Hello,

Our servers have a power cage that holds two supplies. We need the hot-swap redundant power supply module that slides into it. Either module must run the machine alone, so that a technician can change the other without a shutdown. We expect 20,000 a year. It is a middle-priced product.

Mains is 100 to 240 V. Output is 460 W continuous in all: +12 V 30 A, +5 V 25 A, +3.3 V 25 A (150 W on the last two together), -12 V 0.8 A and 5 V standby 2 A. It must ride through a 15 ms loss of mains. The modules share the load, and a dead one must not drag the rails down. Mains needs reinforced insulation to IEC 62368-1.

The cage has no cooling of its own. Air enters at the socket end, at up to 50 °C, and leaves at the aisle at most 20 K warmer. A cooling failure must be reported.

The bay takes a case 122 mm wide, 40 high and 152.5 long. Seen from the socket end, measured from the middle of the case:
- The sockets take 1.6 mm card edges reaching 8 mm behind the case, undersides 4 mm up. One is 73.6 wide, centred 9.5 to the right, with 2 x 28 places at 2.54. The mains one is 15.4 wide, centred 40 to the left.
- A floor key fills 23 to 31 to the right, over the first 9.5 mm.
- The right wall has a locking window. Its catching edge is 138.5 mm forward and centred 33.8 up, with 2.5 mm of depth.

A swap takes one hand, no tools and no cord. Unlocking needs 30 N at most. People will tug before unlocking, so the grip and lock must take 80 N. In service, nothing may stand more than 25 mm in front of the case, because of the rack door. Keep it under 1.2 kg.

We have a press shop, machining and board assembly, with regular suppliers for moulding, casting, forging, extrusion, plating, springs, film and catalogue parts.

Regards

The designer's answer:

I call the socket end the rear, and take left and right as seen from there.

**105 watts of heat in a 40 mm slot**

At a little over 80% efficiency, 460 W of output leaves about 105 W of heat. I size the air for 130 W. With a 20 K rise that takes 130 / (1.1 x 1005 x 20) = 5.9 l/s. Cooling through the case would be simpler, but its 0.049 m² of skin, at 10 W/m²K and 50 K over the air, sheds only 25 W. So the module needs fans and finned sinks.

The bay's height limits a fan to the 40 mm frame. Only 37.6 mm is free between floor and roof, so I notch both, 81 mm wide, and let the fans fill the notch. A 35 mm frame would fit under the roof but gives up 23% of the area. One fan leaves nothing when it stalls. Three are 120 mm wide, against 119.6 between the walls. Two leave about 20 mm at each side: the lock and lamp go right, the boost choke left. Each fan has a stall output, and I estimate 10 l/s from the pair.

Air enters through 18 slots, 4.2 mm wide, in a flange at the rear of the cover. They open about 1,700 mm² on the rear face, so 5.9 l/s passes at 3.5 m/s.

**The circuit, as far as it shapes the box**

A boost stage charges a 330 µF capacitor to about 390 V. A forward converter follows, with a 64:7 transformer for 12 V. With a single switch and equal reset winding, the switch would see twice the bus, 780 V. Two switches clamp to the bus, so 600 V MOSFETs will do. At 45% duty the converter still makes 12 V from about 260 V. The capacitor then gives ½ x 330 µF x (390² - 260²) = 13.9 J, or 26 ms at 530 W.

Each main rail joins the backplane through a MOSFET. At 30 A and 1.8 milliohm it loses 1.6 W. A Schottky diode at 0.45 V would lose 13.5 W.

One four-layer FR4 board carries all this, and its own gold-plated tabs enter the sockets, so no 30 A harness is needed. It sits on five standoffs pressed into the floor. Three rubber bumpers support it under heavy parts where no screw has room. The leads end 1.3 mm above a 0.4 mm polycarbonate film on the floor. A second film lines the mains side of the cover.

The power devices stand on six sinks, sawn from two 6063 profiles that run along the air. Four are combs, with devices on a flat face. Two are small tees by the vents. Two combs turn their fins toward each other, tip to tip with 0.5 mm between, so the air must run through the fins.

**A case with flat sides**

The cage wants 122 mm outside. A channel with a lid over its full side walls doubles the sheet at both sides and costs 2.4 mm of inside width. I use two J-shaped halves instead. Each tall wall steps in behind the other half's short one, so the laps are only 6.9 and 9.3 mm high and the outside stays flush. Countersunk M3 screws hold them, in drawn collars that double the thread to 2.4 mm.

The sheet is 1.2 mm aluminium 5052. The two halves weigh about 150 g; steel of the same gauge would add 0.3 kg and take the module to the 1.2 kg limit. At 20,000 a year a progressive die pays for both, and for the front panel. It asks for bend radii of one thickness and reliefs beside the flange.

**Out with one hand**

A fixed handle with 25 mm of finger room behind a 4 mm rod stands 29 mm out, and the rack door allows 25. So the handle folds. It is a bow of 4 mm steel rod, hinged on two posts, and comes to rest on a fan grille on either side. The posts take the place of two fan screws, near the middle of the panel.

An 80 N pull at the middle of the 32 mm bow gives 80 x 32 / 4 = 640 Nmm, or 102 MPa in the rod. The panel is harder pressed. It is 1.5 mm S355 held at its sides, and the grille slots beside the posts leave only about 17 mm of its height. Alone it would reach about 360 MPa, which is yield. The fan frames, screwed on behind, bridge those slots.

For the lock I consider a pivoted lever with a coil spring, but one strip of spring steel is spring, hinge and lever together. It is 11 x 1 mm, hard 301, riveted inside the right wall. A die-cast zinc tooth staked to it stands 2.1 mm out through the wall. The cage's edge rides up the tooth's ramp on the way in.

The thumb presses a moulded knob toward the handle until the strip meets the end of its slot in the panel, 5.5 mm on. The tooth has then sunk about 3 mm. With the root taken as clamped, that travel needs 12 N. The strip is also set 3 degrees outward, so that it presses on the wall, which brings the total to about 19 N. The nominal stress across the front rivet hole is then about 890 MPa, so the strip must be full hard.

A tug on the locked module pushes the strip endways. As a free column, 42.5 mm long, it would buckle at 240 N.

**Putting it together**

The board is soldered and tested first, with its sinks already loaded. Standoffs go into the base, then the latch strip with its tooth, the film and the board. The panel follows with fans, handle and lamp, and passes over the strip's end. The knob snaps on after that, because at 14 mm high it cannot pass the 12 mm slot. The cover closes everything.

**Against the brief**

- Rails, 460 W and 100 to 240 V: worked out on paper; to be tested under power, including -12 V at 50 °C.
- 15 ms loss of mains: 26 ms by calculation, 21 ms with a capacitor 20% low; to be tested.
- Sharing, and a dead module: designed in for the three main rails; -12 V and standby need blocking diodes, which the model lacks; to be tested with two modules.
- Insulation: laid out for 6.4 mm from mains to output; each module gets a high-voltage test.
- Air at most 20 K warmer: 12 K at 130 W if the 10 l/s is confirmed; to be tested. On one fan I expect 4.4 l/s. At full load that means about 27 K, which is over the limit. It takes a second failure, in the partner, but stays open: one fan must move 5.9 l/s, or the buyer must say whether the limit holds then. While the two share, I allow 65 W in each, and 65 / (1.1 x 1005 x 0.0044) = 13 K.
- Cooling failure: a stalled fan drops the power-good signal. At full load the sinks then come close to their 125 °C trip, so the module relies on its partner and a prompt swap. For running alone, the sinks' temperature on one fan must be worked out, and the fins enlarged or stronger fans of the same frame fitted to suit.
- Bay, sockets, key and window: met at nominal sizes, with 0.5 mm of play round the key; the tooth uses 2.1 of the 2.5 mm. Its face lies right on the catching edge, so it must be set back by the tolerances, which are still to be added up.
- One hand, no tools, no cord, 30 N: met, at about 19 N and with mains through the card edge. The rivet hole's edge raises the strip's stress past yield, about 965 MPa, so a clamp plate must keep the bend off the hole. The strip's life is then to be tested.
- 80 N: met in the rod, with a margin of 2.3. The panel depends on the fan frames and is to be tested; their share must first be worked out, or the sheet made 2 mm, which alone would see about 200 MPa. The tooth's nose is rounded, so only 0.8 mm of upright face stands outside the case, and a wider gap to the cage wall would let it slip. That too is to be tested, and the buyer asked for the gap: over 0.8 mm, the nose needs a smaller radius.
- 25 mm in front: missed, because the handle can be left open. With it folded, the knob stands furthest out, at 22.5 mm, and the posts 17.8. Nothing holds the handle folded, so the technician has to leave it so. Left open it stands 41 mm out, so before release the hinge must get a light spring that lays it back on the grille when the hand lets go. The model still lacks this spring. The handle's ends fill the slots in the posts to 0.1 mm a side, so the coil has to sit beside a post, on a longer pin. That place, the hold of its legs on rod and panel, and a torque that beats the hinge's friction without hindering the hand are still to be worked out.
- 1.2 kg: met by calculation at about 0.9 kg, half of it bought parts.
- Middle price: not costed; parts and tooling must be priced before release.

design.py (build123d, millimetres) builds the pieces and their assembly, and ends with product, the parts list, where each made piece names the folder of its shop programs. Its other words: bodies: what moves as one, the first standing still; joins: how the copies of a body hold; joints: a tree, each at 0 in the pose drawn; holds_by: the pair that keeps a setting, or hand, or load; stops: copies that meet at the end of a range; cables: drawn only; order: each copy with the way it comes from, and how far; show: about six seconds of the product at work; part_of: the larger machine; limbs: a latch, tab or flap that bends as part of its piece; yearly: how many are made in a year; spec: the ratings, loads, sizes and flows of such a product; tools: tool points with their payload. Part 1 of 2:

FILE: design.py
"""Hot-swap redundant power module, 460 W.

Pieces are drawn with x across the case and y from the card edge (rear) to the handle (front); the whole is then turned a quarter.
"""
from math import asin, cos, degrees, radians, sin, tan
from typing import NamedTuple

from build123d import *


# Case. Two J-shaped halves; each tall wall is joggled in behind the other half's short one.
WIDTH, HEIGHT, LENGTH = 122, 40, 152.5
SHEET, BEND_R, JOGGLE_ANGLE = 1.2, 1.2, 30
SIDE, CASE_END = WIDTH / 2, 150.7
OUTER, INNER = SIDE - SHEET / 2, SIDE - 1.5 * SHEET  # middles of the two layers of a lap
FLOOR, ROOF = SHEET / 2, HEIGHT - SHEET / 2
JOGGLE = SHEET / tan(radians(JOGGLE_ANGLE))
SHORT_WALL, BASE_JOGGLE, TALL_WALL = 14.4, 25, 37.5
SKIRT, COVER_JOGGLE, LIP, LIP_END = 28.2, 17.1, 7.5, 137
BASE_LINE = [(-OUTER, SHORT_WALL), (-OUTER, FLOOR), (OUTER, FLOOR), (OUTER, BASE_JOGGLE), (INNER, BASE_JOGGLE + JOGGLE), (INNER, TALL_WALL)]
COVER_LINE = [(-INNER, LIP), (-INNER, COVER_JOGGLE - JOGGLE), (-OUTER, COVER_JOGGLE), (-OUTER, ROOF), (OUTER, ROOF), (OUTER, SKIRT)]
FLANGE_W, FLANGE_FOOT, FLANGE_CORNER = 114, 14, 2.5
RELIEF_W, RELIEF_L = 1.2, 3  # bend reliefs beside the flange
FLANGE_LINE = [(SHEET / 2, FLANGE_FOOT), (SHEET / 2, ROOF), (RELIEF_L, ROOF)]
VENTS, VENT_PITCH, VENT_W, VENT_FOOT, VENT_BACK = 18, 6.05, 4.2, 17, 4.4
NOTCH_W, NOTCH_Y = 81, 130.8  # the fans are as high as the case and fill a notch in roof and floor
KEY_X, KEY_L = (22.5, 31.5), 10  # a notch in the floor takes the cage's key, which stops a module that is upside down

# Case screws as (y, z): countersunk M3 with a small head, in drawn collars
THREAD, SCREW_HOLE = 3, 3.2  # case, board and power devices
SINK_D, COLLAR_H, CASE_SCREW_L = 4.9, 1.2, 4
SKIRT_SCREWS, LIP_SCREWS = [(21, 33), (68, 33)], [(21, 11), (124, 11)]
RIGHT_TAB_SCREWS, LEFT_TAB_SCREWS = [(144, 8), (144, 19)], [(144, 8), (144, 29)]

# Front panel
PANEL_T, PANEL_R, PANEL_HALF = 1.5, 1.5, 56.8
PANEL_Y, TAB_X = LENGTH - PANEL_T / 2, SIDE - SHEET - PANEL_T / 2
TAB_END, TAB_FOOT, LEFT_TAB_TOP, RIGHT_TAB_TOP, EAR_END, EAR_FOOT = 139, 3, 37.2, 23.5, 144.5, 30.5
TAB_LINE = [(-TAB_X, TAB_END), (-TAB_X, PANEL_Y), (TAB_X, PANEL_Y), (TAB_X, TAB_END)]
EAR_LINE = [(PANEL_HALF, PANEL_Y), (SIDE - PANEL_T / 2, PANEL_Y), (SIDE - PANEL_T / 2, EAR_END)]
GRILLE_RINGS, GRILLE_SLOT, SPOKE, PANEL_DIP = (4.8, 10.3, 15.8), 4, 1.6, 0.7
LAMP, LAMP_HOLE, BEZEL_T, BEZEL_L = (50, 13), 4.5, 0.8, 3.8  # the lamp sits in a snap-in holder

# Fans: the 40 mm frame, with holes 32 apart. They abut, and so stiffen the panel behind the handle
FAN, FAN_DEPTH, FAN_PITCH, FAN_HOLE, FAN_FLANGE, FAN_BORE, FAN_HUB = 40, 20, 32, 3.2, 3.5, 37.6, 19
FAN_X, FAN_Z, FAN_FRONT, FAN_CLEAR = (-FAN / 2, FAN / 2), HEIGHT / 2, LENGTH - PANEL_T, 4.2
FAN_SEATS = [(x + i * FAN_PITCH / 2, FAN_Z + k * FAN_PITCH / 2) for x in FAN_X for i in (-1, 1) for k in (-1, 1)]

# Folding handle, on two posts at the right fan's inner holes
POST_SEATS, FAN_SCREWS = FAN_SEATS[4:6], FAN_SEATS[:4] + FAN_SEATS[6:]
POST_D, POST_L, POST_DOME, POST_THREAD, POST_TAP_L, POST_DRILL_L, POST_SLOT = 6, 17.8, 2.5, 2.5, 5.5, 7, 2.2
PIVOT, PIN_D, PIN_L, SLOT_FLOOR, POST_HOLE = 14.3, 1.5, 5.5, 10, 2.7
ROD, BOW_R, REACH, TIP, TIP_CHAMFER, TONGUE_T, TONGUE_L, EYE = 4, 9, 25, 2, 1, 2, 4.5, 1.6
HINGE = (POST_SEATS[0][0], LENGTH + PIVOT, FAN_Z)
FOLD = round(degrees(asin((PIVOT - ROD / 2) / REACH)), 1)  # either way the bow comes to rest on a grille

# Latch: a leaf riveted inside the right wall, with a tooth for the cage's window
LEAF_T, LEAF_R, LEAF_W, LEAF_Z, LEAF_TAIL, LEAF_ROOT, LEAF_END = 1, 4, 11, 32.5, 76, 96, 163
LEAF_X, CRANK, CRANK_Y, CRANK_ANGLE = SIDE - 2 * SHEET - LEAF_T / 2, 3.6, 143, 30
LEAF_LINE = [(LEAF_X, LEAF_TAIL), (LEAF_X, CRANK_Y), (LEAF_X - CRANK, CRANK_Y + CRANK / tan(radians(CRANK_ANGLE))), (LEAF_X - CRANK, LEAF_END)]
LEAF_SET = 3  # degrees that the free leaf stands outward from its root, so that it presses on the wall
TOOTH_Y, TOOTH_Z, TOOTH_L, TOOTH_W, TOOTH_H, TOOTH_TOE, TOOTH_CREST, TOOTH_NOSE, TOOTH_EDGE, TOOTH_DRAFT = 138.5, 33.8, 9, 5.6, 4.5, 1.5, 2, 1.3, 1.2, 1.5
PEGS, PEG_D, PEG_HOLE, PEG_HEAD = (-2.3, -6.7), 2.4, 2.5, (3.4, 0.6)  # staked behind the leaf
RIVETS, RIVET_HOLE, RIVET_NOTCH, RIVET_NOTCH_TOP, WINDOW_Y, WINDOW_Z = (80, 94), 2.1, (77, 97), 35, 128.5, (30.5, 37.2)
RELEASE = 5.5  # degrees to the end of the panel's slot; the tooth, 2.1 proud, sinks by 3 or more
LATCH_SLOT = (LEAF_X - (CRANK + LEAF_T / 2) / cos(radians(RELEASE)) - (LENGTH - LEAF_ROOT) * tan(radians(RELEASE)), LEAF_X - CRANK + LEAF_T / 2 + 0.6)
KNOB_Y, KNOB_W, KNOB_OUT, KNOB_H, KNOB_L, KNOB_SHOULDER, KNOB_ROUND, KNOB_EDGE = 155.5, 11, 3, 14, 19.5, 10, 5, 2.5
KNOB_WALL, KNOB_RIB, KNOB_PLAY, DRAFT = 2, 1, 0.05, 0.5
KNOB_X, DIMPLE, DIMPLE_R, DIMPLE_DEPTH = LEAF_X - CRANK + LEAF_T / 2 + KNOB_PLAY, (-3.3, 5.5), 4.5, 0.9
TANG_W, TANG_R, BARB_Y, BARB_L, BARB_H = 7, 1, 3.5, 3, 0.4  # the knob snaps onto the leaf's tang: a barb stands in a window underneath
TANG = [(0, TANG_W / 2), (0, -TANG_W / 2), (BARB_Y, -TANG_W / 2), (BARB_Y, -TANG_W / 2 - BARB_H), (BARB_Y + BARB_L, -TANG_W / 2),
        (LEAF_END - KNOB_Y, -TANG_W / 2), (LEAF_END - KNOB_Y, TANG_W / 2)]

# Liners. The lower one bows in from the right wall; the top one curls round the left corner, bellies out and laps over the lower one
FILM, LINER_REAR, LINER_END, LINER_HOLE = 0.4, 1.5, 130, 6.7
LINER_NOTCH = (47, 8, 3)  # it bares the rear standoff: from x, to y, to z
LINER_FLOOR, LINER_ROOF, LINER_LEFT, LINER_RIGHT = SHEET + FILM / 2, HEIGHT - SHEET - FILM / 2, -56.6, 59.2
LINER_LINE, LINER_RADII = [(LINER_LEFT, 22), (LINER_LEFT, LINER_FLOOR), (LINER_RIGHT, LINER_FLOOR), (LINER_RIGHT, 16.5), (55.8, 26.3)], [2.5, 1, 50]
TOP_LINER_LINE, CURL_R = [(-57.3, 17), (-60.5, LINER_ROOF), (58.5, LINER_ROOF)], 6.5
TOP_LINER_STEPS = [(-57.7, 2.5), (-37.5, 8), (-24, 54), (-3, 82)]  # cut away from each x as far as y, for the flange and the output side

BOARD_HALF, BOARD_REAR_RIGHT, BOARD_L, BOARD_T, BOARD_Z, TAB_L, BEVEL, BEVEL_ANGLE = 56, 57, 124, 1.6, 4, 8, 1.1, 20
BOARD_TOP, STANDOFF_D, STANDOFF_HOLE, STANDOFF_SHANK, WASHER_T, PLAIN_WASHER_T, PITCH = BOARD_Z + BOARD_T, 6.3, 4.2, 4.35, 0.6, 0.5, 2.54
DC_TAB, AC_TAB = (9.5, 73.6), (-40, 15.4)  # middle, width
WING_X, WING_END = -41.5, 137.5  # board and liner run on beside the left fan for the boost choke, which leaves the long sink's air a way out
LINER_WING = (WING_X + 1, WING_END + 1)
BOARD_OUTLINE = [(-BOARD_HALF, 0), *[(x + i * w / 2, y) for x, w in (AC_TAB, DC_TAB) for i, y in ((-1, 0), (-1, -TAB_L), (1, -TAB_L), (1, 0))],
                 (BOARD_REAR_RIGHT, 0), (BOARD_REAR_RIGHT, LEAF_TAIL - 6), (BOARD_HALF, LEAF_TAIL - 2),  # it steps in to drop past the rivets
                 (BOARD_HALF, BOARD_L), (WING_X, BOARD_L), (WING_X, WING_END), (-BOARD_HALF, WING_END)]
MOUNTS = [(53, 4), (-52, 18), (-33.5, 120.4), (52, 120.4), (29.5, 36)]
BUMPERS, BUMPER_D = [(14, 92.5), (-47, 77), (-2, 35)], 6  # under the heavy parts where no screw has room
LEAD_L, LEAD_PLAY = 2.7, 0.3

# Heat sinks stand on solder pins. Four are combs, with the devices side by side on the flat face; the two at the vents are tees.
SINK_TOP, SINK_LIFT, SINK_PIN, SINK_PIN_DEPTH, DEVICE_Z, DEVICE_HOLE, PAD_T, PAD_FOOT, PAD_TOP = 31.7, 2.5, 1.5, 4, 19.5, 3.4, 0.3, 0.5, 28
WEB, FIN_T, FIN_L, FIN_PITCH, FINS, SCREW_GAP = 5, 1, 10.5, 3.2, (5, 4), 3.4  # fins below and above the gap for the screws
TEE_WEB, TEE_W, TEE_T, NUT_LIFT = 4, 18, 2, 1.5  # a thick washer lifts the nut over the device's body, for the spanner
SENSOR_D, SENSOR_HOLE, SENSOR_DEPTH = 2.2, 2.5, 6  # a thermistor is glued into the web of each of the three hottest sinks
SENSORS = {"HS3": "RT2", "HS4": "RT3", "HS1": "RT4"}
COMB, LONG_COMB, TEE = (35, (-8.5, 8.5), (-13.5, 13.5)), (52, (-14.5, 5.7, 20.3), (-6, 12)), (20, (0,), (-7.5, 7.5))  # length, screws, pins
SINKS = {  # x and y of the web's middle, the way that the flat face looks, kind, devices
    "HS1": (-43, 70, 1, LONG_COMB, ("BD1", "Q1", "D1")),
    "HS2": (5.8, 105.5, -1, COMB, ("Q2", "Q3")),
    "HS3": (12, 62.5, -1, COMB, ("D13", "D11")),
    "HS4": (38.5, 62.5, 1, COMB, ("D14", "D12")),
    "HS5": (8, 15.5, 1, TEE, ("Q4", "Q8")),
    "HS6": (33.5, 15.5, 1, TEE, ("Q5", "Q6")),
}
SEATS = {}  # device: x of its sink's face, y, the way that it looks
for sink_x, sink_y, looks, kind, devices in SINKS.values():
    places = [(TEE_WEB, 0, -1), (TEE_WEB, 0, 1)] if kind == TEE else [(WEB, y, looks) for y in kind[1]]
    SEATS.update({ref: (sink_x + way * web / 2, sink_y + y, way) for ref, (web, y, way) in zip(devices, places)})
SHUNT_D, SHUNT_PITCH, SHUNT_H = 2, 7.5, 12  # wire hoops in the 12 V and 3.3 V rails
RESISTOR, RESISTOR_LEAD, RESISTOR_PITCH, RESISTOR_H = (4.8, 9), 1.5, 15, 9  # the 5 V rail's shunt has a body
CAN_H, WIDE_CAN, SLIM_CAN = 25, (10, 5), (8, 3.5)  # sleeved output capacitors: diameter, pitch of the leads
CANS = {"C9": (19.5, 11.3, -90, SLIM_CAN), "C10": (19.5, 20.2, 90, SLIM_CAN), "C11": (23, 30.2, 90, SLIM_CAN),
        "C12": (-9, 14, 90, WIDE_CAN), "C14": (46.7, 13, 90, WIDE_CAN), "C15": (46.7, 23.7, 90, WIDE_CAN)}

# Control cards stand on right-angle headers
CARD_H, HEADER_PITCH, HEADER_ROW, PLUG_PITCH, PLUG_X, PLUG_H = 30, 2, 3, 2, 2.2, 8
PRIMARY, SECONDARY = (36, 14), (47, 21)  # length, ways
PLUGS = {3: 18.5, 2: 26}  # ways: height on the secondary card
PRIMARY_CARD, SECONDARY_CARD = (Plane((x, y, BOARD_TOP), x_dir=(0, 1, 0), z_dir=(1, 0, 0)).location for x, y in ((-31, 54), (-21.8, 5)))
HEADER_Z = BOARD_T + HEADER_PITCH / 2

# The leads of fans and lamp run in sleeves with a 0.5 wall (reinforced insulation), given as (place, heading): behind the vents, in under the
# right tee's wing, glued along the right wall, and for the left fan glued on along the floor in front of the board
ACROSS, BACK_ACROSS, FORWARD = (1, 0, 0), (-1, 0, 0), (0, 1, 0)
SLEEVE = [((1, 3.3, 27), ACROSS), ((33, 3.3, 27), ACROSS), ((39, 13, 33), FORWARD), ((39, 24, 33), FORWARD), ((47, 38, 30), (1, 1.5, -0.6)),
          ((53.5, 56, 23.5), FORWARD), ((54.2, 88, 22.5), FORWARD), ((54.2, 110, 22.5), FORWARD), ((47, 128.5, 10), (-1, 0, -1))]
BRANCH = [SLEEVE[-1], ((36, 128, 3.2), BACK_ACROSS), ((5, 128, 3.2), BACK_ACROSS)]


def row(count, pitch, y=0):
    return [((i - (count - 1) / 2) * pitch, y) for i in range(count)]


def header_pins(length, ways):
    return [(length / 2 + x, y) for x, y in row(ways, HEADER_PITCH, HEADER_ROW)]


class Package(NamedTuple):
    width: float
    thickness: float
    height: float
    hole: float  # over the body's foot
    seat: float  # thickness under the screw
    back: float  # from the leads' plane
    lead: float
    leads: list
    shoulders: tuple = ()


TO247 = Package(16, 5, 21, 15, 5, 2.4, 1.4, row(3, 5.45), (2.2, 3.2, 2.2))
GBU = Package(22, 3.5, 18.5, 15, 3.5, 1.75, 1.3, row(4, 5.08))
TO220F = Package(10, 4.7, 16, 12.5, 2.7, 2.6, 0.9, row(3, PITCH))
PACKAGES = {ref: TO247 for ref in SEATS} | {"BD1": GBU, "D1": TO220F._replace(leads=row(2, 2 * PITCH)), **dict.fromkeys(("Q4", "Q5", "Q6", "Q8"), TO220F)}
SHOULDER_L, SHOULDER_T, TAB_STEP = 4.2, 0.6, 3.6

# Large bought parts on the main board, as (x, y, angle, lead diameter, leads)
PARTS = {
    "F1": (-48, 9.5, 0, 0.8, row(2, 5.08)),
    "RV1": (-40, 11.5, 90, 0.8, row(2, 7.5)),
    "RT1": (-53.3, 104.5, 90, 0.8, row(2, 7.5)),
    "R14": (16.7, 5.9, 0, SHUNT_D, row(2, SHUNT_PITCH)),
    "R15": (41.5, 4.6, 0, SHUNT_D, row(2, SHUNT_PITCH)),
    "R17": (-8.3, 5.4, 0, RESISTOR_LEAD, row(2, RESISTOR_PITCH)),
    "L1": (-35, 31, 90, 1, [(x, y) for x in (-6, 6) for y in (-5, 5)]),
    "L2": (-48.5, 127, 90, 1.2, row(2, 12)),
    "C2": (-20.5, 105, 180, 1.7, row(2, 10)),
    "T1": (36, 100.5, 0, 1.5, [(-12, 11), (0, 11), *[(x, -16.5) for x in (-10, -6, -1, 13, 4, 8)]]),
    "T2": (-16.8, 64.2, 0, 0.7, row(4, 5, 6) + row(2, 7, -10.5)),
    "T3": (27, 118, 0, 0.6, [(-3.5, 2.5), (-3.5, -2.5), (3.5, 2.5), (3.5, -2.5)]),
    "L3": (3, 35, 0, 2, [(x, y) for x in (9.5, 0, -9.5) for y in (6, -6)]),
    "L4": (51.5, 70, 90, 1.8, row(2, 7)),
    "L5": (46, 36, 0, 2, [(0, 4.5), (0, -4.5)]),
    **{ref: (x, y, angle, 0.6, row(2, pitch)) for ref, (x, y, angle, (_, pitch)) in CANS.items()},
    **{ref: (x + way * (PAD_T + PACKAGES[ref].back), y, 90 * way, PACKAGES[ref].lead, PACKAGES[ref].leads) for ref, (x, y, way) in SEATS.items()},
    **{ref: (x, y, 90, SINK_PIN, [(pin, 0) for pin in kind[2]]) for ref, (x, y, _, kind, _) in SINKS.items()},
    **{ref: (*SINKS[sink][:2], 90, 0.5, row(2, 1.6)) for sink, ref in SENSORS.items()},
    **{ref: (*tuple((card * Pos(length / 2, 0, HEADER_Z)).position)[:2], 90, 0.5, row(ways, HEADER_PITCH))
       for ref, card, (length, ways) in (("J3", PRIMARY_CARD, PRIMARY), ("J4", SECONDARY_CARD, SECONDARY))},
}
UP = (Align.CENTER, Align.CENTER, Align.MIN)
DOWN = (Align.CENTER, Align.CENTER, Align.MAX)


def on_board(ref):
    x, y, angle = PARTS[ref][:3]
    return Location((x, y, BOARD_TOP), (0, 0, angle))


def on_side(side, y, z, depth=0):
    """A place on the left (-1) or right (1) wall, with its z pointing out."""
    return Location((side * (SIDE - depth), y, z), (0, 90 * side, 0))


def on_front(x, z, y=LENGTH):
    return Location((x, y, z), (-90, 0, 0))


def section(line, t, r):
    """The cut through a folded sheet, from its middle line and the inside radius of all bends, or of each."""
    with BuildSketch() as cut:
        with BuildLine():
            FilletPolyline(line, radius=[each + t / 2 for each in r] if isinstance(r, list) else r + t / 2)
        trace(line_width=t)
    return cut.sketch


def block(xs, ys, zs, mode=Mode.SUBTRACT):
    with Locations((xs[0], ys[0], zs[0])):
        Box(xs[1] - xs[0], ys[1] - ys[0], zs[1] - zs[0], align=Align.MIN, mode=mode)


def countersinks(side, places):
    with Locations(*[on_side(side, *at) for at in places]):
        CounterSinkHole(SCREW_HOLE / 2, SINK_D / 2, depth=SHEET, counter_sink_angle=90)


def collars(side, places, t):
    with Locations(*[on_side(side, *at, SHEET) for at in places]):
        Cylinder((THREAD + t) / 2, t + COLLAR_H, align=DOWN)
        Hole(THREAD / 2, t + COLLAR_H)


def make_base():
    with BuildPart() as base:
        with BuildSketch(Plane.XZ):
            add(section(BASE_LINE, SHEET, BEND_R))
        extrude(amount=-CASE_END)
        block((-NOTCH_W / 2, NOTCH_W / 2), (NOTCH_Y, LENGTH), (0, SHEET))
        block(KEY_X, (0, KEY_L), (0, SHEET))
        block((INNER - SHEET, SIDE), (WINDOW_Y, LENGTH), (WINDOW_Z[0], HEIGHT))
        with Locations(*MOUNTS):
            Hole(STANDOFF_HOLE / 2, SHEET)
        with Locations(*[on_side(1, y, LEAF_Z, SHEET) for y in RIVETS]):
            Hole(RIVET_HOLE / 2, SHEET)
        countersinks(-1, LIP_SCREWS + LEFT_TAB_SCREWS[:1])
        countersinks(1, RIGHT_TAB_SCREWS)
        collars(1, SKIRT_SCREWS, SHEET)
    return base.part


def make_cover():
    bend = BEND_R + SHEET
    with BuildPart() as cover:
        with BuildSketch(Plane.XZ):
            add(section(COVER_LINE, SHEET, BEND_R))
        extrude(amount=-CASE_END)
        # rear flange, with the vents running over its bend
        block((-FLANGE_W / 2 - RELIEF_W, FLANGE_W / 2 + RELIEF_W), (0, RELIEF_L), (HEIGHT - SHEET, HEIGHT))
        with BuildSketch(Plane.YZ):
            add(section(FLANGE_LINE, SHEET, BEND_R))
        extrude(amount=FLANGE_W / 2, both=True)
        fillet(cover.edges().filter_by(Axis.Y).filter_by_position(Axis.Z, FLANGE_FOOT - 0.1, FLANGE_FOOT + 0.1), FLANGE_CORNER)
        with BuildSketch(Plane.XZ):
            with Locations(*row(VENTS, VENT_PITCH, HEIGHT)):
                SlotOverall(2 * (HEIGHT - VENT_FOOT), VENT_W, rotation=90)
        extrude(amount=-(VENT_BACK - VENT_W / 2), mode=Mode.SUBTRACT)
        with Locations(*[(x, y, HEIGHT) for x, y in row(VENTS, VENT_PITCH, VENT_BACK - VENT_W / 2)]):
            Hole(VENT_W / 2, bend)
        # notches for the fans, the rivets, the tooth and the panel's tabs
        block((-NOTCH_W / 2, NOTCH_W / 2), (NOTCH_Y, LENGTH), (HEIGHT - SHEET, HEIGHT))
        block((INNER, SIDE), RIVET_NOTCH, (SKIRT, RIVET_NOTCH_TOP))
        block((INNER, SIDE), (WINDOW_Y, LENGTH), (SKIRT, WINDOW_Z[1]))
        block((SIDE - bend, SIDE), (EAR_END - 0.5, LENGTH), (SKIRT, HEIGHT))
        block((-SIDE, -INNER + SHEET), (LIP_END, LENGTH), (LIP, COVER_JOGGLE + 1))
        countersinks(1, SKIRT_SCREWS)
        countersinks(-1, LEFT_TAB_SCREWS[1:])
        collars(-1, LIP_SCREWS, SHEET)
    return cover.part

def make_panel():
    with BuildPart() as panel:
        with BuildSketch():
            add(section(TAB_LINE, PANEL_T, PANEL_R))
        extrude(amount=HEIGHT)
        for xs, top in (((-SIDE, -PANEL_HALF), LEFT_TAB_TOP), ((PANEL_HALF, SIDE), RIGHT_TAB_TOP)):
            block(xs, (TAB_END, LENGTH), (0, TAB_FOOT))
            block(xs, (TAB_END, LENGTH), (top, HEIGHT))
        block((-NOTCH_W / 2, NOTCH_W / 2), (CASE_END, LENGTH), (HEIGHT - PANEL_DIP, HEIGHT))
        with BuildSketch(Plane.XY.offset(EAR_FOOT)):  # the ear closes the corner beside the latch
            add(section(EAR_LINE, PANEL_T, PANEL_R))
        extrude(amount=HEIGHT - EAR_FOOT)
        with BuildSketch(Plane.XZ.offset(-LENGTH)):
            with Locations(*[(x, FAN_Z) for x in FAN_X]):
                for r in reversed(GRILLE_RINGS):
                    Circle(r + GRILLE_SLOT / 2)
                    Circle(r - GRILLE_SLOT / 2, mode=Mode.SUBTRACT)
                for angle in (45, -45):
                    Rectangle(FAN, SPOKE, rotation=angle, mode=Mode.SUBTRACT)
            with Locations(*FAN_SCREWS):
                Circle(FAN_CLEAR / 2)
            with Locations(*POST_SEATS):
                Circle(POST_HOLE / 2)
            with Locations(LAMP):
                Circle(LAMP_HOLE / 2)
            with Locations((sum(LATCH_SLOT) / 2, LEAF_Z)):
                RectangleRounded(LATCH_SLOT[1] - LATCH_SLOT[0], LEAF_W + 1, 0.5)
        extrude(amount=PANEL_T, mode=Mode.SUBTRACT)
        collars(-1, LEFT_TAB_SCREWS, PANEL_T)
        collars(1, RIGHT_TAB_SCREWS, PANEL_T)
    return panel.part


def make_leaf():
    with BuildPart() as leaf:
        with BuildSketch():
            add(section(LEAF_LINE, LEAF_T, LEAF_R))
        extrude(amount=LEAF_W / 2, both=True)
        block((0, SIDE), (KNOB_Y, LEAF_END), (-LEAF_W, LEAF_W))
        with BuildSketch(Plane((LEAF_X - CRANK, KNOB_Y, 0), x_dir=FORWARD, z_dir=ACROSS)) as tang:
            Polygon(*TANG, align=None)
            fillet(tang.vertices().group_by(Axis.X)[-1], TANG_R)
        extrude(amount=LEAF_T / 2, both=True)
        with Locations(*[on_side(1, y, 0, 2 * SHEET) for y in RIVETS]):
            Hole(RIVET_HOLE / 2, LEAF_T)
        with Locations(*[on_side(1, TOOTH_Y + y, TOOTH_Z - LEAF_Z, 2 * SHEET) for y in PEGS]):
            Hole(PEG_HOLE / 2, LEAF_T)
    return leaf.part


def make_tooth(staked=True):
    """A rounded hump: a long ramp behind, and in front the face that catches. x = 0 lies on the leaf."""
    lean, (head_d, head_h) = TOOTH_H * tan(radians(TOOTH_DRAFT)), PEG_HEAD
    crest, half = (TOOTH_H, -TOOTH_CREST), TOOTH_W / 2
    with BuildPart() as tooth:
        with BuildSketch() as plan:
            with BuildLine():
                Polyline((TOOTH_TOE, lean - TOOTH_L), (0, -TOOTH_L), (0, 0), (TOOTH_H, -lean), crest)
                TangentArc(crest, (TOOTH_TOE, lean - TOOTH_L), tangent=(0, -1))
            make_face()
            fillet(plan.vertices().group_by(Axis.X)[-1].sort_by(Axis.Y)[-1], TOOTH_NOSE)
        extrude(amount=half, both=True)
        with BuildSketch(Plane.XZ):
            Polygon((0, -half), (TOOTH_H, lean - half), (TOOTH_H, half - lean), (0, half), align=None)
        extrude(amount=TOOTH_L, mode=Mode.INTERSECT)
        fillet([edge for edge in tooth.edges() if abs(edge.center().Z) > 1 and edge.center().X > TOOTH_TOE], TOOTH_EDGE)
        with Locations(*[Location((0, y, 0), (0, -90, 0)) for y in PEGS]):
            Cylinder(PEG_D / 2, LEAF_T + (0 if staked else head_h * (head_d / PEG_D) ** 2), align=UP)
            if staked:
                with Locations((0, 0, LEAF_T)):
                    Cylinder(head_d / 2, head_h, align=UP)
    return tooth.part


def thumb_shape(inset):
    """The knob's outside, or its hollow: x = 0 is the face that lies on the leaf."""
    left, right, tip = KNOB_OUT - KNOB_W + inset, KNOB_OUT - inset, KNOB_L - 1.25 * inset
    half, slope = KNOB_H / 2 - inset, tan(radians(DRAFT))
    shoulder, nose = (right - KNOB_SHOULDER * slope, KNOB_SHOULDER), (left + tip * slope, tip)
    with BuildPart() as shape:
        with BuildSketch():
            with BuildLine():
                Polyline(nose, (left, 0), (right, 0), shoulder)
                TangentArc(shoulder, nose, tangent=(-slope, 1))
            make_face()
        extrude(amount=half, both=True)
        with BuildSketch(Plane.YZ):
            Polygon((0, -half), (KNOB_L, KNOB_L * slope - half), (KNOB_L, half - KNOB_L * slope), (0, half), align=None)
        extrude(amount=KNOB_W, both=True, mode=Mode.INTERSECT)
        fillet([edge for edge in shape.edges() if abs(edge.center().Z) > 1 and edge.center().Y > 1 and edge.center().X > left + 1], KNOB_ROUND - inset)
        fillet([edge for edge in shape.faces().sort_by(Axis.X)[0].edges() if edge.center().Y > 1], KNOB_EDGE - inset)
    return shape.part


def knob_hollow():
    slot = LEAF_T + 2 * KNOB_PLAY
    with BuildPart() as hollow:
        add(thumb_shape(KNOB_WALL))
        with BuildSketch(Plane.XZ):  # two ribs hold the tang's edges
            with Locations(*[(-slot - KNOB_RIB, way * (TANG_W / 2 + KNOB_RIB)) for way in (-1, 1)]):
                Rectangle(KNOB_W, 4 * KNOB_RIB, align=(Align.MIN, Align.CENTER))
        extrude(amount=-KNOB_L, taper=-DRAFT, mode=Mode.SUBTRACT)
        block((-slot, 0), (0, LEAF_END - KNOB_Y + 0.3), (-TANG_W / 2 - KNOB_PLAY, TANG_W / 2 + KNOB_PLAY), Mode.ADD)
    return hollow.part


def knob_dimple():
    return Sphere(DIMPLE_R, rotation=(90, 0, 0), mode=Mode.PRIVATE).moved(Pos(*DIMPLE, KNOB_H / 2 - DIMPLE_DEPTH + DIMPLE_R))


def knob_window():
    with BuildPart() as window:
        with BuildSketch(Plane.XY.offset(-TANG_W / 2 - KNOB_PLAY)):
            with Locations((-LEAF_T / 2 - KNOB_PLAY, BARB_Y + BARB_L / 2)):
                Rectangle(LEAF_T + 2 * KNOB_PLAY, BARB_L + 2 * KNOB_PLAY)
        extrude(amount=-KNOB_H, taper=-DRAFT)
    return window.part


def make_knob():
    with BuildPart() as knob:
        add(thumb_shape(0))
        for cut in (knob_hollow(), knob_dimple(), knob_window()):
            add(cut, mode=Mode.SUBTRACT)
    return knob.part


def make_post():
    with BuildPart() as post:
        Cylinder(POST_D / 2, POST_L, align=UP)
        fillet(post.edges().sort_by(Axis.Z)[-1], POST_DOME)
        block((-POST_D, POST_D), (-POST_SLOT / 2, POST_SLOT / 2), (SLOT_FLOOR, POST_L))
        with Locations(Location((0, 0, PIVOT), (90, 0, 0))):
            Hole(PIN_D / 2)
        Cylinder(POST_THREAD / 2, POST_TAP_L, align=UP, mode=Mode.SUBTRACT)
        Cylinder(POST_THREAD * 0.41, POST_DRILL_L, align=UP, mode=Mode.SUBTRACT)
    return post.part


def make_bail():
    half = FAN_PITCH / 2
    with BuildPart() as bail:
        with BuildLine() as bow:
            FilletPolyline((TIP, 0, half), (-REACH, 0, half), (-REACH, 0, -half), (TIP, 0, -half), radius=BOW_R)
        with BuildSketch(Plane((TIP, 0, half), z_dir=(1, 0, 0))):
            Circle(ROD / 2)
        sweep(path=bow.line)
        chamfer(bail.edges().filter_by(GeomType.CIRCLE).group_by(Axis.X)[-1], TIP_CHAMFER)
        for z in (-half, half):
            for zs in ((z - ROD, z - TONGUE_T / 2), (z + TONGUE_T / 2, z + ROD)):
                block((-TONGUE_L, TIP), (-ROD, ROD), zs)
        Hole(EYE / 2)
    return bail.part


def make_liner():
    with BuildPart() as liner:
        with BuildSketch(Plane.XZ.offset(-LINER_REAR)):
            add(section(LINER_LINE, FILM, LINER_RADII))
        extrude(amount=LINER_REAR - LINER_WING[1])
        block((LINER_WING[0], SIDE), (LINER_END, LENGTH), (0, HEIGHT))
        block((LINER_NOTCH[0], SIDE), (0, LINER_NOTCH[1]), (0, LINER_NOTCH[2]))
        block(KEY_X, (0, KEY_L), (0, BOARD_Z))
        with Locations(*MOUNTS[1:]):
            Hole(LINER_HOLE / 2, BOARD_Z)
    return liner.part


def make_top_liner():
    with BuildPart() as liner:
        with BuildSketch(Plane.XZ):
            add(section(TOP_LINER_LINE, FILM, CURL_R))
        extrude(amount=-LINER_WING[1])
        block((LINER_WING[0], SIDE), (LINER_END, LENGTH), (0, HEIGHT))
        for x, y in TOP_LINER_STEPS:
            block((x, SIDE), (0, y), (HEIGHT - CURL_R, HEIGHT))
    return liner.part


def comb_profile():
    levels = [DEVICE_Z + way * ((SCREW_GAP + FIN_T) / 2 + i * FIN_PITCH) for way, count in zip((-1, 1), FINS) for i in range(count)]
    with BuildSketch() as profile:
        with Locations((0, (levels[-1] + FIN_T / 2 + SINK_LIFT) / 2)):
            Rectangle(WEB, levels[-1] + FIN_T / 2 - SINK_LIFT)
        with Locations(*[(-(WEB + FIN_L) / 2, z) for z in levels]):
            Rectangle(FIN_L, FIN_T)
        fillet(profile.vertices(), 0.4)
    return profile.sketch


def tee_profile():
    with BuildSketch() as profile:
        with Locations((0, (SINK_TOP + SINK_LIFT) / 2)):
            Rectangle(TEE_WEB, SINK_TOP - SINK_LIFT)
        with Locations((0, SINK_TOP - TEE_T / 2)):
            Rectangle(TEE_W, TEE_T)
        fillet(profile.vertices(), 0.4)
    return profile.sketch


def make_sink(kind=COMB):
    length, screws, pins = kind
    with BuildPart() as sink:
        with BuildSketch(Plane.XZ):
            add(tee_profile() if kind == TEE else comb_profile())
        extrude(amount=length / 2, both=True)
        with Locations(*[Location((0, y, DEVICE_Z), (0, 90, 0)) for y in screws]):
            Hole((DEVICE_HOLE if kind == TEE else THREAD) / 2)
        with Locations(*[(0, y, SINK_LIFT) for y in pins]):
            Cylinder(SINK_PIN / 2, SINK_PIN_DEPTH + 0.5, align=UP, mode=Mode.SUBTRACT)
        if kind != TEE:
            with Locations((0, 0, SINK_LIFT)):
                Cylinder(SENSOR_HOLE / 2, SENSOR_DEPTH, align=UP, mode=Mode.SUBTRACT)
    return sink.part


def make_long_sink():
    return make_sink(LONG_COMB)


def make_tee_sink():
    return make_sink(TEE)


def make_board():
    with BuildPart() as board:
        with BuildSketch() as outline:
            Polygon(*BOARD_OUTLINE, align=None)
            fillet(outline.vertices().filter_by_position(Axis.Y, -1, WING_END), 0.5)
            with Locations(*MOUNTS):
                Circle(SCREW_HOLE / 2, mode=Mode.SUBTRACT)
            for x, y, angle, lead, pins in PARTS.values():
                with Locations(Location((x, y), angle)), Locations(*pins):
                    Circle((lead + LEAD_PLAY) / 2, mode=Mode.SUBTRACT)
        extrude(amount=BOARD_T)
        for face in (board.faces().sort_by(Axis.Z)[0], board.faces().sort_by(Axis.Z)[-1]):
            z = face.center().Z
            with BuildSketch(Plane.YZ):
                Polygon((-TAB_L, z), (BEVEL - TAB_L, z), (-TAB_L, z + (-1 if z > 1 else 1) * BEVEL * tan(radians(BEVEL_ANGLE))), align=None)
            extrude(amount=BOARD_HALF, both=True, mode=Mode.SUBTRACT)
    return board.part


def make_card(length, ways, holes=()):
    with BuildPart() as card:
        with BuildSketch():
            Rectangle(length, CARD_H, align=Align.MIN)
            with Locations(*header_pins(length, ways)):
                Circle(0.4, mode=Mode.SUBTRACT)
            for at in holes:
                with Locations(at):
                    Circle(0.4, mode=Mode.SUBTRACT)
        extrude(amount=BOARD_T)
    return card.part


def make_primary_card():
    return make_card(*PRIMARY)


def make_secondary_card():
    return make_card(*SECONDARY, [(PLUG_X, y + v) for ways, y in PLUGS.items() for v, _ in row(ways, PLUG_PITCH)])


# Bought parts


def make_fan_frame():
    with BuildPart() as frame:
        with BuildSketch(Plane.XY, Plane.XY.offset(FAN_DEPTH - FAN_FLANGE)):
            RectangleRounded(FAN, FAN, 3.5)
        extrude(amount=FAN_FLANGE)
        Cylinder(FAN / 2 - 0.2, FAN_DEPTH, align=UP)
        for z, up in ((FAN_FLANGE, 1), (FAN_DEPTH - FAN_FLANGE, -1)):  # flared mouths
            with Locations(Location((0, 0, z), (90 - 90 * up, 0, 0))):
                Cone(FAN / 2 + 0.8, FAN / 2 - 0.2, 5, align=UP)
        with GridLocations(FAN_PITCH, FAN_PITCH, 2, 2):  # ribs round the screws
            Cylinder(3.8, FAN_DEPTH, align=UP)
        Box(FAN, FAN, FAN_DEPTH, align=UP, mode=Mode.INTERSECT)
        Hole(FAN_BORE / 2)
        with GridLocations(FAN_PITCH, FAN_PITCH, 2, 2):
            Hole(FAN_HOLE / 2)
        Cylinder(FAN_HUB / 2, 2, align=UP)
        for angle in (45, -45):
            Box(FAN, SPOKE, 2, rotation=(0, 0, angle), align=UP)
        Cylinder(4, 12, align=UP)
    return frame.part


def make_fan_rotor():
    with BuildPart() as rotor:
        with Locations((0, 0, 11)):
            with PolarLocations(FAN_BORE / 3, 7):
                Box(FAN_BORE / 3 + 1, 15, 0.8, rotation=(50, 0, 0))
            Cylinder(FAN_BORE / 2 - 0.6, 16, mode=Mode.INTERSECT)
            Cylinder(FAN_HUB / 2, 16)
        Cylinder(4.05, 12.05, align=UP, mode=Mode.SUBTRACT)
    return rotor.part


def leads(ref, up=0):
    with Locations(*[(x, y, -LEAD_L) for x, y in PARTS[ref][4]]):
        Cylinder(PARTS[ref][3] / 2, LEAD_L + up, align=UP)


def make_device(ref):
    case = PACKAGES[ref]
    foot, face = DEVICE_Z - case.hole, case.back - case.seat
    with BuildPart() as device:
        block((-case.width / 2, case.width / 2), (case.back - case.thickness, case.back), (foot, foot + case.height), Mode.ADD)
        block((-case.width, case.width), (face - case.thickness, face), (DEVICE_Z - TAB_STEP, HEIGHT))
        with Locations(Location((0, 0, DEVICE_Z), (90, 0, 0))):
            Hole(DEVICE_HOLE / 2)
        leads(ref, foot)
        for (x, _), width in zip(case.leads, case.shoulders):
            with Locations((x, 0, foot)):
                Box(width, SHOULDER_T, SHOULDER_L, align=DOWN)
    return device.part


def make_pad(kind, web):
    """It lies on a sink's face and hangs below its edge."""
    with BuildPart() as pad:
        block((web / 2, web / 2 + PAD_T), (-kind[0] / 2, kind[0] / 2), (PAD_FOOT, PAD_TOP), Mode.ADD)
        with Locations(*[Location((0, y, DEVICE_Z), (0, 90, 0)) for y in kind[1]]):
            Hole(SCREW_HOLE / 2)
    return pad.part


def make_sensor():
    with BuildPart() as sensor:
        with Locations((0, 0, SINK_LIFT)):
            Cylinder(SENSOR_D / 2, SENSOR_DEPTH - 0.5, align=UP)
        leads("RT2", SINK_LIFT)
    return sensor.part


def make_choke(ref, d, w):
    with BuildPart() as choke:
        with Locations(Location((0, 0, d / 2 + 1), (90, 0, 0))):
            Cylinder(d / 2, w)
            Hole(d / 7)
        fillet(choke.edges().filter_by(GeomType.CIRCLE), d / 7)
        Box(0.8 * d, w, 1.5, align=UP)
        leads(ref)
    return choke.part


def make_transformer(ref, w, d, h):
    """The core is w x d. The bobbin's foot runs out to the pins, so that the secondary's stand clear of the core."""
    ys = [y for _, y in PARTS[ref][4]]
    with BuildPart() as transformer:
        with Locations((0, 0, h / 2)):
            Box(w, d, h)
            Box(0.8 * w, d, 0.7 * h, mode=Mode.SUBTRACT)
            Cylinder(0.39 * w, 0.7 * h)
        block((-0.47 * w, 0.47 * w), (min(ys) - 1.3, max(ys) + 1.3), (0, 0.15 * h), Mode.ADD)
        leads(ref)
    return transformer.part


def make_can(ref, d, h):
    with BuildPart() as can:
        Cylinder(d / 2, h, align=UP)
        fillet(can.edges().sort_by(Axis.Z)[-1], 1)
        leads(ref)
    return can.part


def make_capacitor(ref):
    """The sleeve is drawn in at the waist over the seal, and laps over the top's rim."""
    r = CANS[ref][3][0] / 2
    with BuildPart() as capacitor:
        add(make_can(ref, 2 * r, CAN_H))
        with Locations((0, 0, 2.5)):
            Torus(r + 0.6, 1, mode=Mode.SUBTRACT)
        with Locations((0, 0, CAN_H)):
            Cylinder(r - 1.3, 0.3, align=DOWN, mode=Mode.SUBTRACT)
    return capacitor.part


def make_shunt(d=SHUNT_D, pitch=SHUNT_PITCH, h=SHUNT_H, body=None):
    half = pitch / 2
    with BuildPart() as shunt:
        with BuildLine(Plane.XZ) as hoop:
            FilletPolyline((-half, -LEAD_L), (-half, h), (half, h), (half, -LEAD_L), radius=1.5 * d)
        with BuildSketch(Plane((-half, 0, -LEAD_L))):
            Circle(d / 2)
        sweep(path=hoop.line)
        if body:
            with Locations(Location((0, 0, h), (0, 90, 0))):
                Cylinder(body[0] / 2, body[1])
            fillet(shunt.edges().filter_by(GeomType.CIRCLE).group_by(SortBy.RADIUS)[-1], 1)
    return shunt.part


def make_disc(ref, d, t, lift):
    with BuildPart() as disc:
        with Locations(Location((0, 0, d / 2 + lift), (90, 0, 0))):
            Cylinder(d / 2, t)
        fillet(disc.edges().filter_by(GeomType.CIRCLE), t / 3)
        leads(ref, d / 2 + lift)
    return disc.part


def make_header(length, ways):
    with BuildPart() as header:
        with Locations((length / 2, HEADER_PITCH / 2, HEADER_Z)):
            Box(ways * HEADER_PITCH, HEADER_PITCH, HEADER_PITCH)
        for x, y in header_pins(length, ways):
            block((x - 0.25, x + 0.25), (-LEAD_L, y + 0.25), (HEADER_Z - 0.25, HEADER_Z + 0.25), Mode.ADD)
            block((x - 0.25, x + 0.25), (y - 0.25, y + 0.25), (BOARD_T - LEAD_L, HEADER_Z), Mode.ADD)
    return header.part


def make_plug(ways):
    with BuildPart() as plug:
        Box(4.4, (ways + 1) * PLUG_PITCH - 0.1, 6, align=UP)
        Box(3.6, ways * PLUG_PITCH + 1.4, PLUG_H, align=UP)
        with GridLocations(0, PLUG_PITCH, 1, ways):
            Cylinder(0.25, 3.4, align=DOWN)
    return plug.part


def turned(*profile):
    """A round standard part, from its (radius, z) corners."""
    with BuildPart() as part:
        with BuildSketch(Plane.XZ):
            Polygon(*profile, align=None)
        revolve(axis=Axis.Z)
    return part.part

def make_screw(d, length, head, high=0):
    """Cross-recessed: a pan head, or without a height a countersunk one."""
    top = [(head / 2, 0), (head / 2, 0.45 * high), (0.3 * head, high), (0, high)] if high else [(head / 2, 0), (0, 0)]
    with BuildPart() as screw:
        add(turned((0, -length), (d / 2 - 0.3, -length), (d / 2, 0.3 - length), (d / 2, 0 if high else (d - head) / 2), *top))
        with Locations((0, 0, high)):
            for angle in (0, 90):
                Box(0.5 * head, 0.22 * d, 0.35 * d, rotation=(0, 0, angle), align=DOWN, mode=Mode.SUBTRACT)
    return screw.part


def make_ring(outside, inside, h):
    return turned((inside / 2, 0), (outside / 2, 0), (outside / 2, h), (inside / 2, h))


def make_nut():
    with BuildPart() as nut:
        with BuildSketch():
            RegularPolygon(2.75, 6, major_radius=False)
            Circle(THREAD / 2, mode=Mode.SUBTRACT)
        extrude(amount=2.4)
    return nut.part


def make_lamp():
    with BuildPart() as lamp:
        Cylinder(1.5, 5.2, align=UP)
        fillet(lamp.edges().sort_by(Axis.Z)[-1], 1.4)
        Cylinder(1.9, 1, align=UP)
        with GridLocations(2.5, 0, 2, 1):
            Box(0.5, 0.5, 4, align=DOWN)
    return lamp.part


def on_sink(ref, turn=1):
    x, y, looks = SINKS[ref][:3]
    return Location((x, y, BOARD_TOP), (0, 0, 90 - 90 * looks * turn))


def on_device(ref, out=0):
    """A place on the screw's axis, so far in front of the device."""
    x, y, way = SEATS[ref]
    return Location((x + way * (PAD_T + PACKAGES[ref].seat + out), y, BOARD_TOP + DEVICE_Z), (0, 90 * way, 0))


COMBS, TEES = ([ref for ref in SINKS if SINKS[ref][3] == kind] for kind in (COMB, TEE))
TAPPED = [device for ref in SINKS if ref not in TEES for device in SINKS[ref][4]]
CASE_SCREWS = [(1, *at) for at in RIGHT_TAB_SCREWS + SKIRT_SCREWS] + [(-1, *at) for at in LEFT_TAB_SCREWS + LIP_SCREWS]

if __name__ == "__main__":
    fan_frame, fan_rotor, post, shunt, sensor = make_fan_frame(), make_fan_rotor(), make_post(), make_shunt(), make_sensor()
    sink, tee, comb_pad, tee_pad, to247 = make_sink(), make_tee_sink(), make_pad(COMB, WEB), make_pad(TEE, TEE_WEB), make_device("Q1")
    case_screw, fan_screw, post_screw = make_screw(THREAD, CASE_SCREW_L, SINK_D), make_screw(3.9, 9.5, 7.4, 3.2), make_screw(POST_THREAD, 25, 5, 2.1)
    board_screw, device_screw, through_screw = (make_screw(THREAD, length, 5.6, 2.4) for length in (6, 10, 16))
    washer, pin, to220 = make_ring(6, SCREW_HOLE, WASHER_T), make_ring(PIN_D, 0.9, PIN_L), make_device("Q4")
    standoff = turned((THREAD / 2, 0.1), (STANDOFF_SHANK / 2, 0.1), (STANDOFF_SHANK / 2, SHEET), (STANDOFF_D / 2, SHEET), (STANDOFF_D / 2, BOARD_Z), (THREAD / 2, BOARD_Z))
    holder = turned((1.5, BEZEL_T), (2.5, BEZEL_T), (3, 0), (2.2, 0), (2.2, -PANEL_T - 0.05), (2.6, -PANEL_T - 0.05), (2.1, BEZEL_T - BEZEL_L), (1.5, BEZEL_T - BEZEL_L))
    spring_washer, nut, bumper_h = make_ring(7, SCREW_HOLE, WASHER_T), make_nut(), BOARD_Z - SHEET - FILM
    bumper = turned((0, 0), (BUMPER_D / 2, 0), (BUMPER_D / 2 - 0.5, -bumper_h), (0, -bumper_h))
    plain_washer, nut_washer, grip = make_ring(6, SCREW_HOLE, PLAIN_WASHER_T), make_ring(6, SCREW_HOLE, NUT_LIFT), SHEET + LEAF_T
    rivet = turned((0, -grip - 1.2), (1.2, -grip - 0.8), (1.75, -grip), (1, -grip), (1, 0), (1.75, 0), (1.2, 0.8), (0, 1.2))
    sink_pin = turned((0, -LEAD_L), (SINK_PIN / 2, -LEAD_L), (SINK_PIN / 2, 0), (1.2, 0), (1.2, SINK_LIFT), (SINK_PIN / 2, SINK_LIFT),
                      (SINK_PIN / 2, SINK_LIFT + SINK_PIN_DEPTH), (0, SINK_LIFT + SINK_PIN_DEPTH))
    fans = [Location((x, FAN_FRONT, FAN_Z), (90, 0, 0)) for x in FAN_X]
    assembly = Compound(children=[
        Location() * make_base(),  # Base-1
        Location() * make_cover(),  # Cover-1
        Location() * make_panel(),  # Front panel-1
        *[on_side(*at) * case_screw for at in CASE_SCREWS],  # Case screw
        Location() * make_liner(),  # Liner-1
        Location() * make_top_liner(),  # Top liner-1
        Pos(0, 0, LEAF_Z) * make_leaf(),  # Latch leaf-1
        Pos(LEAF_X + LEAF_T / 2, TOOTH_Y, TOOTH_Z) * make_tooth(),  # Latch tooth-1
        *[on_side(1, y, LEAF_Z, SHEET) * rivet for y in RIVETS],  # Rivet
        Pos(KNOB_X, KNOB_Y, LEAF_Z) * make_knob(),  # Latch knob-1
        *[place * fan_frame for place in fans],  # Fan frame
        *[place * fan_rotor for place in fans],  # Fan rotor
        *[on_front(*at) * fan_screw for at in FAN_SCREWS],  # Fan screw
        *[on_front(*at) * post for at in POST_SEATS],  # Handle post
        *[Location((x, FAN_FRONT - FAN_DEPTH, z), (90, 0, 0)) * post_screw for x, z in POST_SEATS],  # Post screw with thread lock
        Pos(HINGE) * make_bail(),  # Handle-1
        *[Pos(x, HINGE[1], z - PIN_L / 2) * pin for x, z in POST_SEATS],  # Spring pin
        on_front(*LAMP) * holder,  # Lamp holder-1
        on_front(*LAMP, LENGTH + BEZEL_T - BEZEL_L - 1) * make_lamp(),  # Status lamp-1
        *[Pos(at) * standoff for at in MOUNTS],  # Standoff
        Pos(0, 0, BOARD_Z) * make_board(),  # Main board-1
        *[Pos(*at, BOARD_Z) * bumper for at in BUMPERS],  # Bumper
        *[Pos(*at, BOARD_TOP) * plain_washer for at in MOUNTS],  # Plain washer
        *[Pos(*at, BOARD_TOP + PLAIN_WASHER_T) * washer for at in MOUNTS],  # Toothed washer
        *[Pos(*at, BOARD_TOP + PLAIN_WASHER_T + WASHER_T) * board_screw for at in MOUNTS],  # Board screw
        on_sink("HS1") * make_long_sink(),  # Long heat sink-1
        *[on_sink(ref) * sink for ref in COMBS],  # Heat sink
        *[on_sink(ref) * tee for ref in TEES],  # Tee heat sink
        *[on_board(ref) * Pos(at) * sink_pin for ref in SINKS for at in PARTS[ref][4]],  # Sink pin
        *[on_board(ref) * sensor for ref in SENSORS.values()],  # Sink thermistor
        on_sink("HS1") * make_pad(LONG_COMB, WEB),  # Long insulating pad-1
        *[on_sink(ref) * comb_pad for ref in COMBS],  # Insulating pad
        *[on_sink(ref, turn) * tee_pad for ref in TEES for turn in (-1, 1)],  # Short insulating pad
        on_board("BD1") * make_device("BD1"),  # Bridge rectifier-1
        on_board("D1") * make_device("D1"),  # Boost diode-1
        on_board("Q8") * to220,  # Regulator-1
        *[on_board(ref) * to247 for ref in ("Q1", "Q2", "Q3")],  # MOSFET
        *[on_board(ref) * to220 for ref in ("Q4", "Q5", "Q6")],  # OR-ing MOSFET
        *[on_board(ref) * to247 for ref in ("D11", "D12")],  # Schottky pair
        *[on_board(ref) * to247 for ref in ("D13", "D14")],  # Low-drop Schottky pair
        *[on_device(ref) * spring_washer for ref in SEATS],  # Spring washer
        *[on_device(ref, WASHER_T) * device_screw for ref in TAPPED],  # Device screw
        *[on_device(SINKS[ref][4][1], WASHER_T) * through_screw for ref in TEES],  # Through screw
        *[on_device(SINKS[ref][4][0], WASHER_T) * nut_washer for ref in TEES],  # Thick washer
        *[on_device(SINKS[ref][4][0], WASHER_T + NUT_LIFT) * nut for ref in TEES],  # Nut
        on_board("F1") * make_can("F1", 7, 23),  # Fuse-1
        on_board("RV1") * make_disc("RV1", 16, 5, 8),  # Varistor-1
        on_board("RT1") * make_disc("RT1", 13, 5, 2),  # Inrush thermistor-1
        *[on_board(ref) * shunt for ref in ("R14", "R15")],  # Shunt
        on_board("R17") * make_shunt(RESISTOR_LEAD, RESISTOR_PITCH, RESISTOR_H, RESISTOR),  # Shunt resistor-1
        on_board("C2") * make_can("C2", 30, 30),  # Bulk capacitor-1
        *[on_board(ref) * make_capacitor(ref) for ref in ("C9", "C10", "C11")],  # Slim output capacitor
        *[on_board(ref) * make_capacitor(ref) for ref in ("C12", "C14", "C15")],  # Output capacitor
        on_board("L1") * make_choke("L1", 22, 13),  # Filter choke-1
        on_board("L2") * make_choke("L2", 31, 15),  # Boost choke-1
        on_board("L3") * make_choke("L3", 30, 17),  # Coupled choke-1
        on_board("L4") * make_choke("L4", 13, 8),  # Saturable choke-1
        on_board("L5") * make_choke("L5", 19, 13),  # Output choke-1
        on_board("T1") * make_transformer("T1", 32, 17, 30),  # Main transformer-1
        on_board("T2") * make_transformer("T2", 19, 5, 16),  # Standby transformer-1
        on_board("T3") * make_transformer("T3", 10, 5, 9),  # Gate transformer-1
        PRIMARY_CARD * make_primary_card(),  # Primary card-1
        SECONDARY_CARD * make_secondary_card(),  # Secondary card-1
        PRIMARY_CARD * make_header(*PRIMARY),  # Primary header-1
        SECONDARY_CARD * make_header(*SECONDARY),  # Secondary header-1
        SECONDARY_CARD * Pos(PLUG_X, PLUGS[3], BOARD_T) * make_plug(3),  # Fan plug-1
        SECONDARY_CARD * Pos(PLUG_X, PLUGS[2], BOARD_T) * make_plug(2),  # Lamp plug-1
    ])
    assembly.location = Rot(0, 0, 90)


def world(x, y, z):
    return [-y, x, z]


def copies(name, *numbers):
    return [f"{name}-{n}" for n in numbers]


def put(names, way, travel=45):
    return {"put": names, "from": way, "travel": travel}


def made(folder, material, finish, **more):
    return {"folder": folder, "material": material, "finish": finish, **more}


def bought(name, finish, grams, **more):
    return {"bought": name, "finish": finish, "grams": grams, **more}


def cable(colour, d, stations):
    return {"d": d, "finish": f"{colour} plastic", "through": [["case", world(*place), world(*heading)] for place, heading in stations]}


def wire(colour, ways, way, *end):
    """From one way of a plug, through the sleeve, to its load."""
    start = SECONDARY_CARD * Pos(PLUG_X, PLUGS[ways] + row(ways, PLUG_PITCH)[way][0], BOARD_T + PLUG_H)
    return cable(colour, 0.9, [(start.position, ACROSS), *SLEEVE, *end])


def to_fan(x, z):
    return *(BRANCH[1:] if x < 0 else []), ((x + FAN / 2 - 1.5, FAN_FRONT - FAN_DEPTH, z), (-1, 1, 0))


def nth(name, items, item):
    return f"{name}-{list(items).index(item) + 1}"


def sink_group(i, ref):
    """Pins, pads, devices and their screws on one sink."""
    steps = [{"put": [COPY[ref]]}, put(copies("Sink pin", 2 * i + 1, 2 * i + 2), BELOW, 10)]
    if ref in SENSORS:
        steps += [put([COPY[SENSORS[ref]]], BELOW, 10)]
    for n, device in enumerate(SINKS[ref][4]):
        way = world(SEATS[device][2], 0, 0)
        steps += [put([name], way, 15) for name in (*PADS[ref][n:n + 1], COPY[device], nth("Spring washer", SEATS, device))]
        if device in TAPPED:
            steps += [put([nth("Device screw", TAPPED, device)], way, 15)]
    if ref in TEES:
        steps += [put([nth("Through screw", TEES, ref)], RIGHT, 20), *[put([nth(name, TEES, ref)], LEFT, 10) for name in ("Thick washer", "Nut")]]
    return {"group": ref, "steps": steps}


ABOVE, BELOW, LEFT, RIGHT, FRONT, REAR = [0, 0, 1], [0, 0, -1], world(-1, 0, 0), world(1, 0, 0), world(0, 1, 0), world(0, -1, 0)
LEADED = {"Fuse": "F1", "Varistor": "RV1", "Inrush thermistor": "RT1", "Bulk capacitor": "C2", "Filter choke": "L1", "Boost choke": "L2",
          "Coupled choke": "L3", "Saturable choke": "L4", "Output choke": "L5", "Main transformer": "T1", "Standby transformer": "T2",
          "Gate transformer": "T3", "Shunt": "R14 R15", "Shunt resistor": "R17", "Slim output capacitor": "C9 C10 C11", "Output capacitor": "C12 C14 C15"}
ON_BOARD = {**LEADED, "Bridge rectifier": "BD1", "Boost diode": "D1", "Regulator": "Q8", "MOSFET": "Q1 Q2 Q3", "OR-ing MOSFET": "Q4 Q5 Q6",
            "Schottky pair": "D11 D12", "Low-drop Schottky pair": "D13 D14", "Sink thermistor": "RT2 RT3 RT4", "Primary header": "J3", "Secondary header": "J4",
            "Long heat sink": "HS1", "Heat sink": "HS2 HS3 HS4", "Tee heat sink": "HS5 HS6"}
COPY = {ref: f"{name}-{n}" for name, refs in ON_BOARD.items() for n, ref in enumerate(refs.split(), 1)}
PADS = {"HS1": ["Long insulating pad-1"], **{ref: [nth("Insulating pad", COMBS, ref)] for ref in COMBS},
        "HS5": copies("Short insulating pad", 1, 2), "HS6": copies("Short insulating pad", 3, 4)}
SCREWS = range(1, len(MOUNTS) + 1)
FAN_UNIT = "fan 40 x 20 12 V 4.8 W 20 CFM 320 Pa with stall output, speed set by its own thermistor"

product = {
    "name": "Hot-swap redundant server power supply module, 460 W",
    "yearly": 20000,
    "part_of": "redundant power cage of a server",
    "pieces": {
        "Base": made("base", "aluminium 5052-H32", "aluminium"),
        "Cover": made("cover", "aluminium 5052-H32", "aluminium"),
        "Front panel": made("front_panel", "structural steel S355", "zinc steel"),
        "Liner": made("liner", "PC V0", "black plastic", flexible=True),
        "Top liner": made("top_liner", "PC V0", "black plastic", flexible=True),
